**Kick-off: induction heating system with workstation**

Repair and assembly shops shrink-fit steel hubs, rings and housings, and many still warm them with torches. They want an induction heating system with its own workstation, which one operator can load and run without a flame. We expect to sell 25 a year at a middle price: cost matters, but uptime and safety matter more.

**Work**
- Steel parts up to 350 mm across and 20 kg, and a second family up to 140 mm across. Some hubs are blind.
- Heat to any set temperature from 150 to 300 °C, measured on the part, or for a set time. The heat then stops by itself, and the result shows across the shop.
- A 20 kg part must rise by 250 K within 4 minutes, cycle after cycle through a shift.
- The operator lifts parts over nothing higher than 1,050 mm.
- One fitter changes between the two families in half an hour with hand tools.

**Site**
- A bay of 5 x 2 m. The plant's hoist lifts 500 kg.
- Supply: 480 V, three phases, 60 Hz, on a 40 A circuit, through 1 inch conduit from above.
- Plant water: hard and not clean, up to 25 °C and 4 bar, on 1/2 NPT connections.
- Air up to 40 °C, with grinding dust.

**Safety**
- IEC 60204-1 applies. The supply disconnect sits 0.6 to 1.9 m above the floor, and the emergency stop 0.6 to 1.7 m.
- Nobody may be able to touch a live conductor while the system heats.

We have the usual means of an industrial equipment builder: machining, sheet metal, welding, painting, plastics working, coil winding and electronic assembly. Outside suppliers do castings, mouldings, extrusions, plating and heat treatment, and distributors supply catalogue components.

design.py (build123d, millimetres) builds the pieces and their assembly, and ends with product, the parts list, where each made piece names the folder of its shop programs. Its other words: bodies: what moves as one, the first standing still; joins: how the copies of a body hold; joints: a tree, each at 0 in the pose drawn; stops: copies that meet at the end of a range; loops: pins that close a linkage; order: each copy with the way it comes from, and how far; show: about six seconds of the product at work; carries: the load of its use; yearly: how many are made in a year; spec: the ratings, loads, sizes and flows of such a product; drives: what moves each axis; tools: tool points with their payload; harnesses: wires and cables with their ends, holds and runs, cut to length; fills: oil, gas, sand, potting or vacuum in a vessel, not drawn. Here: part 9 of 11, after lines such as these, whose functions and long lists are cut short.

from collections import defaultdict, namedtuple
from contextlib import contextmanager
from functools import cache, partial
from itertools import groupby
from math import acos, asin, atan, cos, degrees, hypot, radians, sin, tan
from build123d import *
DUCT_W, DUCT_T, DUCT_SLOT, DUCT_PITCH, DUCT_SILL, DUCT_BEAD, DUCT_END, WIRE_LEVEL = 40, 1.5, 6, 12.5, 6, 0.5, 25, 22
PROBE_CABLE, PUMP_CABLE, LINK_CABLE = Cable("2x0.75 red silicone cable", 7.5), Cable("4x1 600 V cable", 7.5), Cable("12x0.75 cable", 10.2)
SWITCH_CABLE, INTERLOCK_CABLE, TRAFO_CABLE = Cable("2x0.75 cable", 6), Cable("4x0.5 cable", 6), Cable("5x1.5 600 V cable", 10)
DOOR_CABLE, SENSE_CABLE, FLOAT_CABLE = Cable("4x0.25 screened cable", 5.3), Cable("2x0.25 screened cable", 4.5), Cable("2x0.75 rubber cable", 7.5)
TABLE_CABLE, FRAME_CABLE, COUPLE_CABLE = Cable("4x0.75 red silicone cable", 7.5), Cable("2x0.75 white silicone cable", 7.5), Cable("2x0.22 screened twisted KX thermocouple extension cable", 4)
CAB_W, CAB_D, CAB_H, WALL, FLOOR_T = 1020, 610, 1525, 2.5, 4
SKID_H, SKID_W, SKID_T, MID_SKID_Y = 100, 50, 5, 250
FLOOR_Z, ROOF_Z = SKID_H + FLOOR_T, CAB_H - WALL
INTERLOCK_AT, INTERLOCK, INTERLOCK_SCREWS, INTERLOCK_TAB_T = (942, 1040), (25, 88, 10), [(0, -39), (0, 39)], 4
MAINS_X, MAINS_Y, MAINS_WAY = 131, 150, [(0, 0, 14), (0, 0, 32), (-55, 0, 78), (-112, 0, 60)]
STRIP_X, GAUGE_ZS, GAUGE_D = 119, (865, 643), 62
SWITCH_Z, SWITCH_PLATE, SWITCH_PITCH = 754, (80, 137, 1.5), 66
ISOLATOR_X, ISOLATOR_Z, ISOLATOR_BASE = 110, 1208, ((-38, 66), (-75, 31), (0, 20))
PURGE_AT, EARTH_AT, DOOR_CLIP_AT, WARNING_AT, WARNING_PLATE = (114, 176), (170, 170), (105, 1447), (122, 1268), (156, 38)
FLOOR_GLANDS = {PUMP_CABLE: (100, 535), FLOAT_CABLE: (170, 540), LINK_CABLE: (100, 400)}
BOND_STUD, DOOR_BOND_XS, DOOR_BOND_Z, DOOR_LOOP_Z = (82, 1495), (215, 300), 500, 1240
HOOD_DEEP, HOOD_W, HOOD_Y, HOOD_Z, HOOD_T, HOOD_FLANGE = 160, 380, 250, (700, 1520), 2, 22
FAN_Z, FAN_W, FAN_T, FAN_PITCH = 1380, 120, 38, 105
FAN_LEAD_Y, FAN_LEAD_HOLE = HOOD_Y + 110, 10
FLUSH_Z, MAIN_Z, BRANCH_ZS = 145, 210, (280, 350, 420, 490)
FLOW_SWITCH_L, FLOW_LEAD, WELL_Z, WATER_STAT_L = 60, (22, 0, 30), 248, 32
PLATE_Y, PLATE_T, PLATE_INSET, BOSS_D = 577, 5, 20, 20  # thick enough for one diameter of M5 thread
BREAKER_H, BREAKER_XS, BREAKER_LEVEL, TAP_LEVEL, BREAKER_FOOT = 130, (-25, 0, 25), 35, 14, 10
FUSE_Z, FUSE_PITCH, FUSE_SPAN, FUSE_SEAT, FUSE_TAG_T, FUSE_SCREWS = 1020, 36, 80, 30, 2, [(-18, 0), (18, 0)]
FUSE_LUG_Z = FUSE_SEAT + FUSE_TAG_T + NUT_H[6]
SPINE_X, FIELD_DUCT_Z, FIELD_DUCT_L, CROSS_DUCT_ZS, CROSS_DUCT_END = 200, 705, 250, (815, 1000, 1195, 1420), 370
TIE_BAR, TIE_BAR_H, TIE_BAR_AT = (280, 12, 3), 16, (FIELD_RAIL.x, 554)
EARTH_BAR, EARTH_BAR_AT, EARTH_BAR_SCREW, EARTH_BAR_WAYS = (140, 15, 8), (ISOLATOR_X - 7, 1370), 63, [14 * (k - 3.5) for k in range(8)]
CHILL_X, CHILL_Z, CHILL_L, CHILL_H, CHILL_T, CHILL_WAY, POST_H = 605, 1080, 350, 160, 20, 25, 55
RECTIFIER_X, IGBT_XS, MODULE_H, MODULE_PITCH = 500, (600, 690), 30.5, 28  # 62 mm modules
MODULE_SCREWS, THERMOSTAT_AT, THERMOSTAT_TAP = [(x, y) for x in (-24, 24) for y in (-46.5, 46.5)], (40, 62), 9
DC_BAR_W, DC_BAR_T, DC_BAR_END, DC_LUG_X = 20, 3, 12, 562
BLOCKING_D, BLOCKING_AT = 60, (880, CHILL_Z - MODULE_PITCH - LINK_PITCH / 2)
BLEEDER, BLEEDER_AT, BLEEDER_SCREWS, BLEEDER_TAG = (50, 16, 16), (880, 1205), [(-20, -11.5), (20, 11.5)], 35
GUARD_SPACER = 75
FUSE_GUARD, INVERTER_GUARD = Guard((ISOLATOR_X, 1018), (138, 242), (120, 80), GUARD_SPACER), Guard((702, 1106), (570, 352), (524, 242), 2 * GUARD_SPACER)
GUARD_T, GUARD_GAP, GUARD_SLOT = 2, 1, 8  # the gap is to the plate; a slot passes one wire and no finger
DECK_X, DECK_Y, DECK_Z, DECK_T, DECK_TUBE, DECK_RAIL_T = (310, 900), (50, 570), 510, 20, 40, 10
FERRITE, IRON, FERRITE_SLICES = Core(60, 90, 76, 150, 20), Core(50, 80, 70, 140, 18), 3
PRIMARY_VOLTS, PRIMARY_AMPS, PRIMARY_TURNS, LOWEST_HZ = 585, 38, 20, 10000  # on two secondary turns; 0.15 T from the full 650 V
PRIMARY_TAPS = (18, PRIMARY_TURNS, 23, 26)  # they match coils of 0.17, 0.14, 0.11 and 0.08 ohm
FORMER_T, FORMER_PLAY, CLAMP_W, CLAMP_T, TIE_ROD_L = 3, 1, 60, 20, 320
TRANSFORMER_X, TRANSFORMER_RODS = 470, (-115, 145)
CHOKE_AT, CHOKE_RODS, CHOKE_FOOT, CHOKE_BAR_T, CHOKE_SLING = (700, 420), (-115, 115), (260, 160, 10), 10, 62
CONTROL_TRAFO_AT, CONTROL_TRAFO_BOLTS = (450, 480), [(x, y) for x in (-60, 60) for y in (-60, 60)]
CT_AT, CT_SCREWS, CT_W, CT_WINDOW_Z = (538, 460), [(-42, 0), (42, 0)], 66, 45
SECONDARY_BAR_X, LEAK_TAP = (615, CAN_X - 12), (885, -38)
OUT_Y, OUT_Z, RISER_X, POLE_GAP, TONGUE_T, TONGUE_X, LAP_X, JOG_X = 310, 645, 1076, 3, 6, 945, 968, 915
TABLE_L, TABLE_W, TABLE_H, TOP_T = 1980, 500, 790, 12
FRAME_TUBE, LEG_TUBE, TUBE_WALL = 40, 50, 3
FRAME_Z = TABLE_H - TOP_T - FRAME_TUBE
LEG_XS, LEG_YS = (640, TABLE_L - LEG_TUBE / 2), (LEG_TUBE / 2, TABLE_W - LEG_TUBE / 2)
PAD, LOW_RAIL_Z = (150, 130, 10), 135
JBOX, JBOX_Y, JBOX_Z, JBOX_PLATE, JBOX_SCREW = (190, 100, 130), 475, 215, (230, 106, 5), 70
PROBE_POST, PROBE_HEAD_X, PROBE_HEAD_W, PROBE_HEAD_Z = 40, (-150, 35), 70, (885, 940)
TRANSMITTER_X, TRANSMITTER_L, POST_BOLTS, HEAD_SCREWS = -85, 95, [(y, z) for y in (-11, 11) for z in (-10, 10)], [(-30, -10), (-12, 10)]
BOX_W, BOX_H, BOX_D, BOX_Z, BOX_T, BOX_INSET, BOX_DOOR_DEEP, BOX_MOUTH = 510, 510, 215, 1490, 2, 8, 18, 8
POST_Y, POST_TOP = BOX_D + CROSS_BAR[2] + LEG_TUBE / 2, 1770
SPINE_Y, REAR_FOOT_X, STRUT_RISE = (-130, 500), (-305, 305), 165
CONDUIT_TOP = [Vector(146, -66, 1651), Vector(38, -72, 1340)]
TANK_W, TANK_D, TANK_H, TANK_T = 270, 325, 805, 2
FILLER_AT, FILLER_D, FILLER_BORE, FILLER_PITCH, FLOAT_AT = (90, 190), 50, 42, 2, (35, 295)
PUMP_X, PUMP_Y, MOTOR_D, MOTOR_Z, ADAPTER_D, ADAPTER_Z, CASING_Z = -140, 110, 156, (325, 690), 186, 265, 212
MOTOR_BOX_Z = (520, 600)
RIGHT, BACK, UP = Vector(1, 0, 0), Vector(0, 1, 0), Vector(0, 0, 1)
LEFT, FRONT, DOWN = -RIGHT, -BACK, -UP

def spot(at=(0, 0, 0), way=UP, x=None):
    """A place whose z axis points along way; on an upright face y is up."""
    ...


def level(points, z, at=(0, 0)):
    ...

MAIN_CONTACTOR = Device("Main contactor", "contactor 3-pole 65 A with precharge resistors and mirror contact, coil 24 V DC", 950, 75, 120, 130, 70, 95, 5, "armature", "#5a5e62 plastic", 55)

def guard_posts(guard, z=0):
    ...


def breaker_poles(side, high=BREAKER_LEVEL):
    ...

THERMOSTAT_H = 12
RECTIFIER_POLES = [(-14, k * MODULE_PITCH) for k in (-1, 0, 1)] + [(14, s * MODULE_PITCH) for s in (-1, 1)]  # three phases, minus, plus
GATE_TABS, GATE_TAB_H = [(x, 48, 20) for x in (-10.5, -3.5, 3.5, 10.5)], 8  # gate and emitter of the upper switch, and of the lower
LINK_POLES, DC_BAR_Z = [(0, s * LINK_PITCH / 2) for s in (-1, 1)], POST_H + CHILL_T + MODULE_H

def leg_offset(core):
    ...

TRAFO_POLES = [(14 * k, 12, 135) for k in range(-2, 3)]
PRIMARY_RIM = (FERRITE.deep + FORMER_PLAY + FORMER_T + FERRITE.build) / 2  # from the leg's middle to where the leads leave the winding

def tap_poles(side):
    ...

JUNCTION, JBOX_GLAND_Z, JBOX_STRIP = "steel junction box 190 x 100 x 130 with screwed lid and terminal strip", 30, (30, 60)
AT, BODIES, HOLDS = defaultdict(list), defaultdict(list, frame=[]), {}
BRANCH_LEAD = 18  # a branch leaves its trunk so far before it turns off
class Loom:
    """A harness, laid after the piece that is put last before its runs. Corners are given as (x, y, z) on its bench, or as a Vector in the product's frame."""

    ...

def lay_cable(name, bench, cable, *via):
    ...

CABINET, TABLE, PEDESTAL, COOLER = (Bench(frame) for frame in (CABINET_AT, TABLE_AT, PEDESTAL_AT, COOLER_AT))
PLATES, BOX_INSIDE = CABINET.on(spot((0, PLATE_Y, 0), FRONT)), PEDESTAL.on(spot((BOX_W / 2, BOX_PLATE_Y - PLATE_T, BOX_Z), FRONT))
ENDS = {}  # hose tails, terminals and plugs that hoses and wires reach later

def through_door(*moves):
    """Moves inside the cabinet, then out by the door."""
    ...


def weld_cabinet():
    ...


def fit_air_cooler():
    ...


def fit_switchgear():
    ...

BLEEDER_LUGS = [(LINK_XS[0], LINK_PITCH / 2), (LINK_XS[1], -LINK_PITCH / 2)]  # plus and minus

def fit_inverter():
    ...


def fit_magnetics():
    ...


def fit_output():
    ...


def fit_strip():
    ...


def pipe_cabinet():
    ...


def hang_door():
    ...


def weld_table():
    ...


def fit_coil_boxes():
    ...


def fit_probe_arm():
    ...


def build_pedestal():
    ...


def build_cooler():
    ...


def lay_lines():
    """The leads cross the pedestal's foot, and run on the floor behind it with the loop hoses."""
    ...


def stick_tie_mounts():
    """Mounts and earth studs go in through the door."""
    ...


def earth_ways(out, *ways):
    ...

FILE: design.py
def wire_power():
    """Mains, breaker, fuses, contactor, rectifier, choke, DC bars; and from the two half-bridges to the primary winding."""
    c, p, contactor, phases = CABINET, PLATES, ENDS["line gear"][0], ("MAINS_1", "MAINS_2", "MAINS_3")
    breaker, fuses, body, supply = p.on((ISOLATOR_X, ISOLATOR_Z, 0)), p.on((ISOLATOR_X, FUSE_Z, FUSE_LUG_Z)), earth_ways(BACK, 3), earth_ways(BACK, 4)

    elbow, (mouth, *inside) = c.on((MAINS_X, MAINS_Y, CAB_H)), map(Vector, MAINS_WAY[:0:-1])
    loom, plant = Loom("Mains", p), elbow.poles("Mains elbow-1", "lead", [mouth], inside[0] - mouth, " ".join(phases) + " PE", pitch=6.5)
    (roof,), split = HOLDS["mains"], p.hold((ISOLATOR_X, 1460, BREAKER_LEVEL), FRONT)
    loom.run(plant, *map(elbow.point, [*inside, (0, 0, -75), (0, 110, -75)]), roof.ahead(-70), roof, split.ahead(-50), split, bend=35, dressed=True, cover="ties")
    loom.run(split, breaker.poles("Main breaker-1", "ferrule", breaker_poles(1), BACK, " ".join(phases)), dressed=True)
    loom.run(split, split.ahead(15), supply.ahead(20), supply, dressed=True).chain(PE=BOND)
    Loom("Body bond", p).run(body, body.ahead(40), (BOND_STUD[0], 1470, 22), (BOND_STUD[0], 1472, -24), ENDS["body bond"], dressed=True).chain(PE=BOND)

    for k, net in enumerate(phases):
        upper, lower = (fuses.lugs("Fuse base-1", 6, [((k - 1) * FUSE_PITCH, s * FUSE_SPAN / 2, 0)], BACK * s, net) for s in (1, -1))
        for name, a, b in (("Fuse feed", breaker.poles("Main breaker-1", "ferrule", [breaker_poles(-1)[k]], FRONT, net), upper), ("Contactor feed", lower, contactor(1, net, k + 1))):
            Loom(f"{name} {k + 1}", p).run(a, round(1.05 * (b.at - a.at).length), b).chain()

    modules, (mount,) = p.on((0, CHILL_Z, DC_BAR_Z)), HOLDS["rectifier"]
    bridge = modules.on((RECTIFIER_X, 0, 0))
    start, end = contactor(-1, " ".join(phases)), bridge.lugs("Rectifier-1", 6, level(RECTIFIER_POLES[:3], 0), LEFT, " ".join(phases))
    Loom("Rectifier feed", p).run(start, start.ahead(75), (240, mount.at.Z, MAIN_CONTACTOR.level), mount.ahead(-45), mount, mount.ahead(60), (392, 900, 110), end.ahead(88), end, bend=30, dressed=True, cover="ties").chain()

    choke, rim, base = c.on((*CHOKE_AT, FLOOR_Z + CHOKE_FOOT[2] + IRON.leg)), (IRON.deep + FORMER_PLAY + FORMER_T + IRON.build) / 2, 10
    tops, feet = ([choke.poles(f"Choke winding-{k}", "lead", [(s * leg_offset(IRON), y, z)], way, net) for k, s, net in zip((1, 2), (-1, 1), nets)]
                  for y, z, way, nets in ((rim, IRON.window_h - base, UP, ("DC_RAW", "DC_MINUS")), (-rim, base, DOWN, ("DC_MIDDLE", "DC_MIDDLE"))))
    Loom("Choke link", c).run(feet[0], *(end.ahead(30) for end in feet), feet[1], dressed=True).chain()
    loom, (low, high) = Loom("Choke leads", c), HOLDS["choke"]
    rise, split = low.ahead(-55), c.hold((high.at.X, PLATE_Y - DC_BAR_Z - 5, 960), UP)
    trunk = loom.comb(rise, BACK, [[end, end.ahead(rise.Z - end.at.Z), end.ahead(rise.Z - end.at.Z) + BACK * 40] for end in tops])
    loom.run(*trunk, rise, low, low.ahead(170), high.ahead(-45), high, high.ahead(35), split.ahead(-40), split, bend=30, dressed=True, cover="ties")
    for end in (bridge.lugs("Rectifier-1", 6, level(RECTIFIER_POLES[3:4], 0), FRONT, "DC_RAW"), modules.lugs("Minus bar-1", 6, [(DC_LUG_X, 0, DC_BAR_T)], FRONT, "DC_MINUS")):
        loom.run(split, split.ahead(20), end.ahead(20), end, bend=30, dressed=True)
    loom.chain()

    taps, working = ENDS["taps"], f"PRIMARY_{PRIMARY_TURNS}"
    for turns, pole in zip(PRIMARY_TAPS, tap_poles(-1)):
        tail = PRIMARY.poles("Primary winding-1", "lead", [(pole[0], -PRIMARY_RIM, FERRITE.window_h - 15)], UP, f"PRIMARY_{turns}")
        Loom(f"Primary tap {turns}", c).run(tail, taps.poles("Tap block-1", "ferrule", [pole], FRONT, *tail.nets), dressed=True).chain()
    start = PRIMARY.poles("Primary winding-1", "lead", [(0, PRIMARY_RIM, 15)], DOWN, "PRIMARY_0")
    finish = taps.poles("Tap block-1", "ferrule", [tap_poles(1)[PRIMARY_TAPS.index(PRIMARY_TURNS)]], BACK, working)
    left = modules.lugs("IGBT module-1", 6, [(IGBT_XS[0], -MODULE_PITCH, 0)], FRONT, "PRIMARY_0")
    right = p.lugs("Blocking capacitor-1", 6, level(LINK_POLES[:1], DC_BAR_Z, BLOCKING_AT), LEFT, working)
    (mount,), (pair,), z = HOLDS["primary"], HOLDS["primary pair"], DECK_Z + CT_WINDOW_Z
    sensed = [start, start.ahead(start.at.Z - z), mount.ahead(z - mount.at.Z), mount, mount.ahead(35), pair.ahead(-190) + LEFT * 10]
    direct = [finish, finish.ahead(28)]
    for k, (way, side, end, last) in enumerate(((sensed, LEFT, left, 40), (direct, RIGHT, right, 220)), 1):
        tie = c.hold(pair.at + side * 5, UP, tie=pair.words["tie"])
        Loom(f"Primary lead {k}", c).run(*way, tie.ahead(-90), tie, tie.ahead(35), tie.ahead(35) + FRONT * 60, end.ahead(last), end, bend=24, dressed=True).chain()

    monitor, (mount,), (first, between, last) = ENDS["line gear"][3](-1, "LEAK", 4), HOLDS["leakage"], HOLDS["deck"]
    clear, foot = monitor.ahead(10) + FRONT * 30, mount.ahead(mount.at.Z - first.at.Z - 40)
    Loom("Leakage sense", c).run(monitor, monitor.ahead(10), clear, clear + DOWN * 110, mount.ahead(-25), mount, foot, first.ahead(foot.X - first.at.X), first, between, last, last.ahead(LEAK_TAP[0] - last.at.X),
                                 ENDS["leak"], bend=9, dressed=True).chain()

    link, resistor = modules.on((0, MODULE_PITCH / 2, DC_BAR_T)), p.on((*BLEEDER_AT, BLEEDER[2] / 2))
    for k, (at, out, side, bar) in enumerate(zip(BLEEDER_LUGS, (BACK, RIGHT), (LEFT, RIGHT), ("Plus", "Minus")), 1):
        net = f"BLEED_{bar.upper()}"
        lug, tag = link.lugs(f"{bar} bar-1", 6, [(*at, 0)], out, net), resistor.poles("Bleed resistor-1", "solder", [side * BLEEDER_TAG], side, net)
        x = lug.ahead(24).X
        Loom(f"Bleed lead {k}", p).run(lug, lug.ahead(24), (x, 1160, DC_BAR_Z), (x - 10, 1180, 20), resistor.point(side * 70), tag, bend=12, dressed=True).chain()


def fit_guards():
    for name, guard, aside in (("Fuse guard", FUSE_GUARD, RIGHT * 260), ("Inverter guard", INVERTER_GUARD, LEFT * 80)):
        with CABINET.reached_by(through_door(FRONT * 150, aside)):
            for z in range(0, guard.high, GUARD_SPACER):
                for k, at in enumerate(guard_posts(guard, z)):
                    PLATES.fit("Guard spacer", spot(at, UP, BACK), None if k else UP)
            PLATES.fit(name, (*guard.at, guard.high + GUARD_T))
            PLATES.screws("ISO7045", 5, 8, guard_posts(guard, guard.high + GUARD_T), UP)


BOND = "10 mm2 600 V green-yellow"
PRIMARY = CABINET.on((TRANSFORMER_X + leg_offset(FERRITE), OUT_Y, DECK_Z + FERRITE.leg))


def wire_panel():
    """Door switch and stop button lie in both channels of the safety relay. One output feeds the fan, the logic board's enable and the main relay; the other lies in the
    pump contactor's coil, with the float switch's relay. It arms again only by the reset, which passes the mirror contacts of both contactors."""
    main, motor_breaker, motor_contactor, monitor, tank, standby, breaker, supply, safety, close = ENDS["line gear"]
    p, loom, logic = PLATES, Loom("Panel wiring", PLATES, beside_mains=True), ENDS["Logic board-1"]["J1"]
    rows = ([motor_breaker(-1, "PUMP_1 PUMP_2 PUMP_3"), motor_contactor(-1, "PUMP_U PUMP_V PUMP_W GND BOTH_OPEN"), monitor(-1, "FRAME WATER"), tank(-1, "RUN_SAFE RUN_COIL"), standby(-1, "+24V STANDBY")],
            [motor_breaker(1, "TAP_1 TAP_2 TAP_3"), motor_contactor(1, "PUMP_1 PUMP_2 PUMP_3 RUN_COIL MAIN_OPEN"), monitor(1, "+24V GND PE"), tank(1, "LEVEL GND"), standby(1, "+24V READY")],
            [breaker(-1, "480V_1 480V_2"), supply(-1, "120V_L 120V_N PE"), safety(-1, "GND STOP2_FEED STOP2"), safety(-1, "+24V RUN_PUMP", 5), close(-1, "SAFE MAIN_COIL")])
    branches = [loom.comb((0, z, WIRE_LEVEL), LEFT, ends) for z, ends in zip(CROSS_DUCT_ZS, rows)]
    offs = {end: end.at.X - SPINE_X for end in ENDS["line strip"]}
    branches += [loom.comb((0, FIELD_DUCT_Z, WIRE_LEVEL), LEFT * s, [end for end, off in offs.items() if s * off > 2 * BRANCH_LEAD]) for s in (-1, 1)]
    branches += [[end, end.ahead(FIELD_DUCT_Z - 15 - end.at.Z), (SPINE_X, FIELD_DUCT_Z + 10, WIRE_LEVEL)] for end, off in offs.items() if abs(off) <= 2 * BRANCH_LEAD]
    coil, taps = main(1, "MAIN_COIL GND", 4), p.on((ISOLATOR_X, ISOLATOR_Z, 0)).poles("Main breaker-1", "ferrule", breaker_poles(-1, TAP_LEVEL), FRONT, "TAP_1 TAP_2 TAP_3")
    feedback = main(-1, "RESET MAIN_OPEN", 4)
    branches += [[coil, coil.ahead(20), (SPINE_X - 35, 945, WIRE_LEVEL)], [taps, taps.ahead(45)], [feedback, feedback.ahead(18), (SPINE_X - 45, 745, WIRE_LEVEL)]]
    earths = earth_ways(FRONT, 0, 1, 2), earth_ways(FRONT, 5, 6, 7)
    branches.append(loom.comb((0, EARTH_BAR_AT[1] - 65, EARTH_BAR[2]), RIGHT, earths))
    trunk, top = loom.comb((SPINE_X, 0, WIRE_LEVEL), BACK, branches), CROSS_DUCT_ZS[-1]
    # the supply's second minus terminal is earthed, so that an earth fault trips the 24 V and can't bridge a contact
    ends = [breaker(1, "TAP_1 TAP_2"), supply(1, "+24V GND PE"), safety(1, "+24V STOP1_FEED STOP1"), safety(1, "BOTH_OPEN SAFE RUN_SAFE", 4), close(1, "+24V MAIN")]
    trunk = loom.comb((0, top, WIRE_LEVEL), RIGHT, [[*trunk, (SPINE_X, top, WIRE_LEVEL)], *ends])
    loom.run(*trunk, *HOLDS["logic"], logic, dressed=True, cover="ties").chain(taps, earths)
    with CABINET.reached_by(through_door(FRONT * 150, RIGHT * 250)):
        for put_lid in ENDS["line lids"]:
            put_lid()


def wire_inverter():
    c, p, logic = CABINET, PLATES, ENDS["Logic board-1"]
    for k, (x, ref) in enumerate(zip(IGBT_XS, ("J5", "J6")), 1):
        gates, module = ENDS[f"Gate board-{k}"], p.on((x, CHILL_Z, POST_H + CHILL_T + GATE_TAB_H))
        Loom(f"Drive lead {k}", p).run(logic[ref], logic[ref].ahead(22), gates["J1"].ahead(25) + UP * 18, gates["J1"].ahead(25), gates["J1"], bend=6, dressed=True).fan_out(logic[ref], gates["J1"])
        for name, plug, tabs in (("Upper", gates["J2"], GATE_TABS[:2]), ("Lower", gates["J3"], GATE_TABS[2:])):
            end = module.poles(f"IGBT module-{k}", "spade 2.8", tabs, UP, " ".join(plug.nets))
            Loom(f"{name} gate lead {k}", p).run(plug, plug.ahead(115), end.ahead(26), end, bend=15, dressed=True, cover="twisted").fan_out(plug, end)
            plug.words["keyed"] = "a marker sleeve"
    end = p.on((CHILL_X, CHILL_Z, POST_H + CHILL_T)).poles("Thermostat-1", "lead", [(*THERMOSTAT_AT, THERMOSTAT_H)], UP, "FUSED TEMP")
    Loom("Thermostat lead", p).run(logic["J3"], logic["J3"].ahead(24), end.ahead(20) + UP * 50, end.ahead(20), end, bend=12, dressed=True).fan_out(logic["J3"], end)

    loom, mounts, split = Loom("Sensing", c), HOLDS["sensing"], c.hold((620, 545, 790), DOWN)
    current = c.poles("Current transformer-1", "lead", [(CT_AT[0] + CT_W / 2, CT_AT[1], DECK_Z + 60)], RIGHT, "CURRENT GND")
    volts = PRIMARY.poles("Primary winding-1", "lead", [(PRIMARY_RIM + (FERRITE.leg - FERRITE.deep) / 2, 40, FERRITE.window_h - 15)], UP, "SENSE GND")
    loom.run(logic["J4"], *mounts, mounts[-1].ahead(90), split.ahead(-70), split, bend=45, cover="ties")
    loom.run(split, split.ahead(split.at.Z - current.at.Z - 60), current.ahead(50), current, bend=40).run(split, split.ahead(50), volts.ahead(40), volts, bend=35)
    loom.fan_out(logic["J4"], current, volts, cable=SENSE_CABLE)


def to_terminals(name, d):
    """The last of a cable's way in the cabinet: from below to the tie bar, and on to its terminals."""
    end = ENDS["field"][name]
    bar = PLATES.hold((end.at.X, TIE_BAR_AT[1], TIE_BAR_H + d / 2), BACK, tie="Tie bar-1")
    return bar.ahead(-110), bar, end


def wire_cabinet():
    c, field = CABINET, ENDS["field"]

    def lead(on, at, out, name):
        return c.poles(on, "lead", [at], out, " ".join(field[name].nets))

    fan, mounts, (foot,) = lead("Fan frame-1", (-FAN_T / 2, HOOD_Y + FAN_W / 2, FAN_Z), BACK, "fan"), HOLDS["fan"], HOLDS["fan foot"]
    Loom("Fan lead", c).run(fan, fan.ahead(FAN_LEAD_Y - fan.at.Y), (18, FAN_LEAD_Y, FAN_Z), mounts[0].ahead(-35), *mounts, foot.ahead(mounts[0].at.Y - foot.at.Y), foot, foot.ahead(40),
                            *to_terminals("fan", 3), bend=6, dressed=True).fan_out(fan, field["fan"])

    switch, mounts = lead("Pressure switch-1", (STRIP_X - 32, 27, SWITCH_Z), LEFT, "water"), HOLDS["water"]
    lay_cable("Pressure switch cable", c, SWITCH_CABLE, switch, switch.ahead(60), mounts[0].ahead(-60), *mounts, mounts[-1].ahead(80), (20, 540, 435), *to_terminals("water", SWITCH_CABLE.d))

    for k, (name, branch) in enumerate((("flow", "Coil"), ("cans", "Capacitor"))):
        switch, mounts, (below, *last) = ENDS["flow switch", k](" ".join(field[name].nets)), HOLDS[name], to_terminals(name, SWITCH_CABLE.d)
        lay_cable(f"{branch} flow cable", c, SWITCH_CABLE, switch, switch.ahead(35), mounts[0].ahead(-35), *mounts, mounts[-1].ahead(below.Y - mounts[-1].at.Y), (below.X, below.Y, BRANCH_ZS[k]), below, *last)

    switch, mounts, (below, *last) = ENDS["water thermostat"](" ".join(field["cool"].nets)), HOLDS["cool"], to_terminals("cool", SWITCH_CABLE.d)
    lay_cable("Water thermostat cable", c, SWITCH_CABLE, switch, switch.ahead(35), switch.ahead(35) + BACK * 125, mounts[0].ahead(-35), *mounts, mounts[-1].ahead(below.Y - mounts[-1].at.Y),
              (below.X, below.Y, WELL_Z), below, *last)
    trafo, (mount,) = c.on((*CONTROL_TRAFO_AT, FLOOR_Z)).poles("Control transformer-1", "ferrule", TRAFO_POLES, BACK, " ".join(field["trafo"].nets)), HOLDS["trafo"]
    lay_cable("Transformer cable", c, TRAFO_CABLE, trafo, trafo.ahead(mount.at.Y - trafo.at.Y), mount, mount.ahead(mount.at.X - field["trafo"].at.X), *to_terminals("trafo", TRAFO_CABLE.d))

    switch = lead("Door interlock-1", (INTERLOCK_AT[0], WALL - INTERLOCK[2] / 2, INTERLOCK_AT[1] - INTERLOCK[1] / 2), DOWN, "door")
    post, sill, floor = HOLDS["door post"], HOLDS["door sill"], HOLDS["floor"]
    lay_cable("Interlock cable", c, INTERLOCK_CABLE, switch, switch.ahead(20), (950, 12, 940), post[0].ahead(-35), *post, post[-1].ahead(80), *sill, sill[-1].ahead(65), floor[0].ahead(-45), *floor,
              floor[-1].ahead(50), floor[-1].ahead(105) + UP * 60, *to_terminals("door", INTERLOCK_CABLE.d))


def wire_door():
    """Cable and bond hang in loops across the hinge."""
    display, logic, door, (strip,), clip = ENDS["display"]["J1"], ENDS["Logic board-1"]["J2"], HOLDS["door"], HOLDS["door loop"], HOLDS["strip"]
    front, right = HOLDS["roof front"], HOLDS["roof right"]
    lay_cable("Door cable", CABINET, DOOR_CABLE, display, display.ahead(50), (330, 45, 1384), door.ahead(-50), door, 480, (335, 20, 1080), (240, 50, 1070), strip, strip.ahead(40), *HOLDS["strip slant"], clip.at + DOWN * 55, clip,
              clip.at + UP * 55, front[0].ahead(-45), *front, front[-1].ahead(logic.at.X - front[-1].at.X), *right, logic.ahead(right[-1].at.Z - logic.at.Z), logic)
    Loom("Door bond", CABINET).run(ENDS["strip bond"], 330, *((x, y, DOOR_BOND_Z - sag) for x, y, sag in ((220, 20, 80), (255, 40, 120), (300, 10, 80))), ENDS["door bond"]).chain(PE="6 mm2 flex green-yellow")


def lay_outside_wiring():
    c, t, k, p, field = CABINET, TABLE, COOLER, PEDESTAL.on((BOX_W / 2, 0, 0)), ENDS["field"]
    probe, link = ENDS["box field"]["probe"], ENDS["box field"]["link"]
    x = EARTH_AT[0]  # behind the cabinet's corner the lead goes on to the plant's earth
    Loom("Earth lead", c).run(ENDS["plant earth"], 985, (x, -20, 85), (120, -25, 47), (10, -25, 50), (-18, 10, 50), (-15, 300, 45),
                              c.poles(None, "open", [(-15, CAB_D + 40, 40)], FRONT, "PE")).chain(PE="16 mm2 green")

    # five spare wires stand out of the conduit with capped ends, and are connected to nothing
    mouth, nets = CONDUIT_TOP[0], "REMOTE_24V REMOTE_START READY STOP_IN STOP_OUT"
    Loom("Remote signals", p).run(p.poles("Conduit-1", "lead", [mouth], mouth - CONDUIT_TOP[1], nets, pitch=3.2), 140,
                                  p.poles(None, "splice", [(168, -14, 1762)], (0.2, 1, 0.5), nets, body="conduit", pitch=4)).chain(**dict.fromkeys(nets.split(), "1.5 mm2 red"))

    x = LEG_XS[0] + LEG_TUBE / 2 + JBOX_PLATE[2] + JBOX_GLAND_Z
    transmitter = t.poles("Probe transmitter-1", "lead", [(TRANSMITTER_X, TABLE_W / 2, PROBE_HEAD_Z[0] - TRANSMITTER_L)], DOWN, "+24V PROBE")
    lay_cable("Probe signal", t, PROBE_CABLE, transmitter, 150, HOLDS["table end"], 1035, (300, 265, 715), (446, 280, 630), (500, 280, 490), (585, 280, 330), (x - 15, 310, JBOX_Z + 15),
              HOLDS["junction", "probe"], 83, ENDS["junction", "probe"]("+24V PROBE"))
    sensor, (end_rail, rear_rail) = ENDS["arm sensor"], HOLDS["sensor"]
    lay_cable("Arm sensor cable", t, PROBE_CABLE, sensor, sensor.ahead(45), (-35, 345, 830), (-35, 345, FRAME_Z - 15), end_rail.ahead(-35), end_rail, end_rail.ahead(55), rear_rail,
              (260, 495, 715), (430, 540, 578), (502, 540, 528), (590, 550, 433), (625, 575, 335), (x - 15, 660, JBOX_Z + 45), HOLDS["junction", "sensor"].ahead(60),
              HOLDS["junction", "sensor"], 83, ENDS["junction", "sensor"]("+24V ARM"))
    rail, (foot, top), gland = t.hold((1030, TABLE_W + TABLE_CABLE.d / 2, LOW_RAIL_Z), RIGHT, by="tape", on="Low rail-2"), HOLDS["post", TABLE_CABLE], HOLDS["box", TABLE_CABLE]
    lay_cable("Table link", t, TABLE_CABLE, ENDS["junction", "link"](" ".join(probe.nets)), 83, HOLDS["junction", "link"], 445, (750, 640, 195), (850, 540, 175), rail,
              1750, (1160, 512, 80), (1280, 515, 25), (1500, 480, 5), (1830, 330, 28), (2050, 330, 5),
              p.point((-110, POST_Y + 10, 30)), foot, top, 370, p.point((-50, POST_Y + 75, 1235)), gland, probe.ahead(probe.at.Z - gland.at.Z), probe)

    def from_terminals(name, cable):
        return *to_terminals(name, cable.d)[::-1], HOLDS["floor", cable].ahead(-110), HOLDS["floor", cable]

    def behind_pedestal(y, z):
        return [p.point((x, y, z)) for x in range(330, -571, -180)]

    rear, (x, y) = SPINE_Y[1] + LEG_TUBE + 170, FLOOR_GLANDS[PUMP_CABLE]
    lay_cable("Pump cable", c, PUMP_CABLE, *from_terminals("pump", PUMP_CABLE), (x - 60, y + 8, 5), p.point((430, rear, 5)), *behind_pedestal(rear, 5), t.point((1750, 930, 5)), t.point((1760, 700, 5)), t.point((1780, 340, 5)), t.point((1860, 170, 5)),
              k.point((-280, 400, 5)), k.point((-190, 250, 150)), k.poles("Pump motor-1", "lead", [(PUMP_X - 25, PUMP_Y + MOTOR_D / 2 + 28, MOTOR_BOX_Z[0])], DOWN, " ".join(field["pump"].nets)))

    rear, (x, y), low = rear + 25, FLOOR_GLANDS[FLOAT_CABLE], FLOAT_CABLE.d / 2
    switch, mounts = k.poles("Float switch-1", "lead", [(FLOAT_AT[0], FLOAT_AT[1] + 11, TANK_H + 14)], BACK, "+24V LEVEL"), k.tie_mounts(FLOAT_CABLE.d, [(25, TANK_D, z) for z in (160, 720)], BACK, UP, "Tank back-1")
    lay_cable("Float switch cable", c, FLOAT_CABLE, *from_terminals("tank", FLOAT_CABLE), 3035, (x - 60, y + 8, low), (0, y + 28, low), (-100, y + 60, low), *behind_pedestal(rear, low), t.point((1715, 955, low)), t.point((1715, 720, low)), t.point((1705, 480, low)),
              t.point((1745, 260, low)), t.point((1850, 120, low)), *(k.point(q) for q in ((-300, 360, low), (-215, 335, low), (-90, 340, low), (25, 340, low))), mounts[0], k.point((2, TANK_D + 8, 300)), k.point((2, TANK_D + 8, 650)), mounts[1],
              switch.ahead(45), switch)

    # the frame thermostat's cable leaves beside the output port, and goes with the leads to the table
    rear, low, gland, (side,), foot, back = rear + 35, FRAME_CABLE.d / 2, HOLDS["side"], HOLDS["side panel"], HOLDS["side foot"], HOLDS["back"]
    stat, leg, rail = ENDS["frame thermostat"](" ".join(field["frame"].nets)), HOLDS["table leg"], HOLDS["table rail"]
    (riser,), (_, bar, end) = HOLDS["back riser"], to_terminals("frame", FRAME_CABLE.d)
    skid = c.tie_mounts(FRAME_CABLE.d, [(x, CAB_D - SKID_W / 2, SKID_T) for x in (20, CAB_W - 320)], UP, RIGHT, "Skid-3", lambda at, way: [UP * 30, RIGHT * CAB_W])
    lay_cable("Frame thermostat cable", c, FRAME_CABLE, stat, stat.ahead(rail[-1].at.Z - stat.at.Z), *rail[::-1], leg[-1].ahead(rail[0].at.Z - leg[-1].at.Z), *leg[::-1], leg[0].ahead(-50),
              *(t.point(q) for q in ((1820, 540, 180), (1690, 590, 45), (1665, 730, low), (1680, 975, low))), *behind_pedestal(rear, low)[::-1], (-90, 630, low), *skid,
              (800, 560, 12), (800, 400, low), (800, 310, 27), (830, 262, 15), (985, 262, 20), (1063, 262, 169), (1088, 262, 300), (1060, 250, 440), (1068, 220, 570), gland.ahead(50), gland,
              gland.ahead(-55), side.ahead(-40), side, side.ahead(85), *foot, foot[-1].ahead(40), back[0].ahead(-50), *back, back[-1].ahead(back[-1].at.X - riser.at.X),
              riser, riser.ahead(25), bar.ahead(-35), bar, end)

    (x, y), low, (foot, top), gland = FLOOR_GLANDS[LINK_CABLE], LINK_CABLE.d / 2, HOLDS["post", LINK_CABLE], HOLDS["box", LINK_CABLE]
    lay_cable("Link cable", p, LINK_CABLE, *from_terminals("link", LINK_CABLE), c.point((x, y, low)), (420, 490, low), (60, 488, low), (40, 440, 110), (10, 300, 260), foot, top, top.at + UP * 70, gland.ahead(75) + DOWN * 70,
              gland.ahead(75), gland, link.ahead(link.at.Z - gland.at.Z), link)


for stage in (weld_cabinet, fit_air_cooler, fit_switchgear, fit_inverter, stick_tie_mounts, wire_panel, fit_magnetics, fit_output, fit_strip, wire_power, wire_inverter, fit_guards, pipe_cabinet,
              wire_cabinet, weld_table, fit_coil_boxes, fit_probe_arm, build_pedestal, build_cooler, lay_lines, lay_outside_wiring, hang_door, wire_door):
    stage()
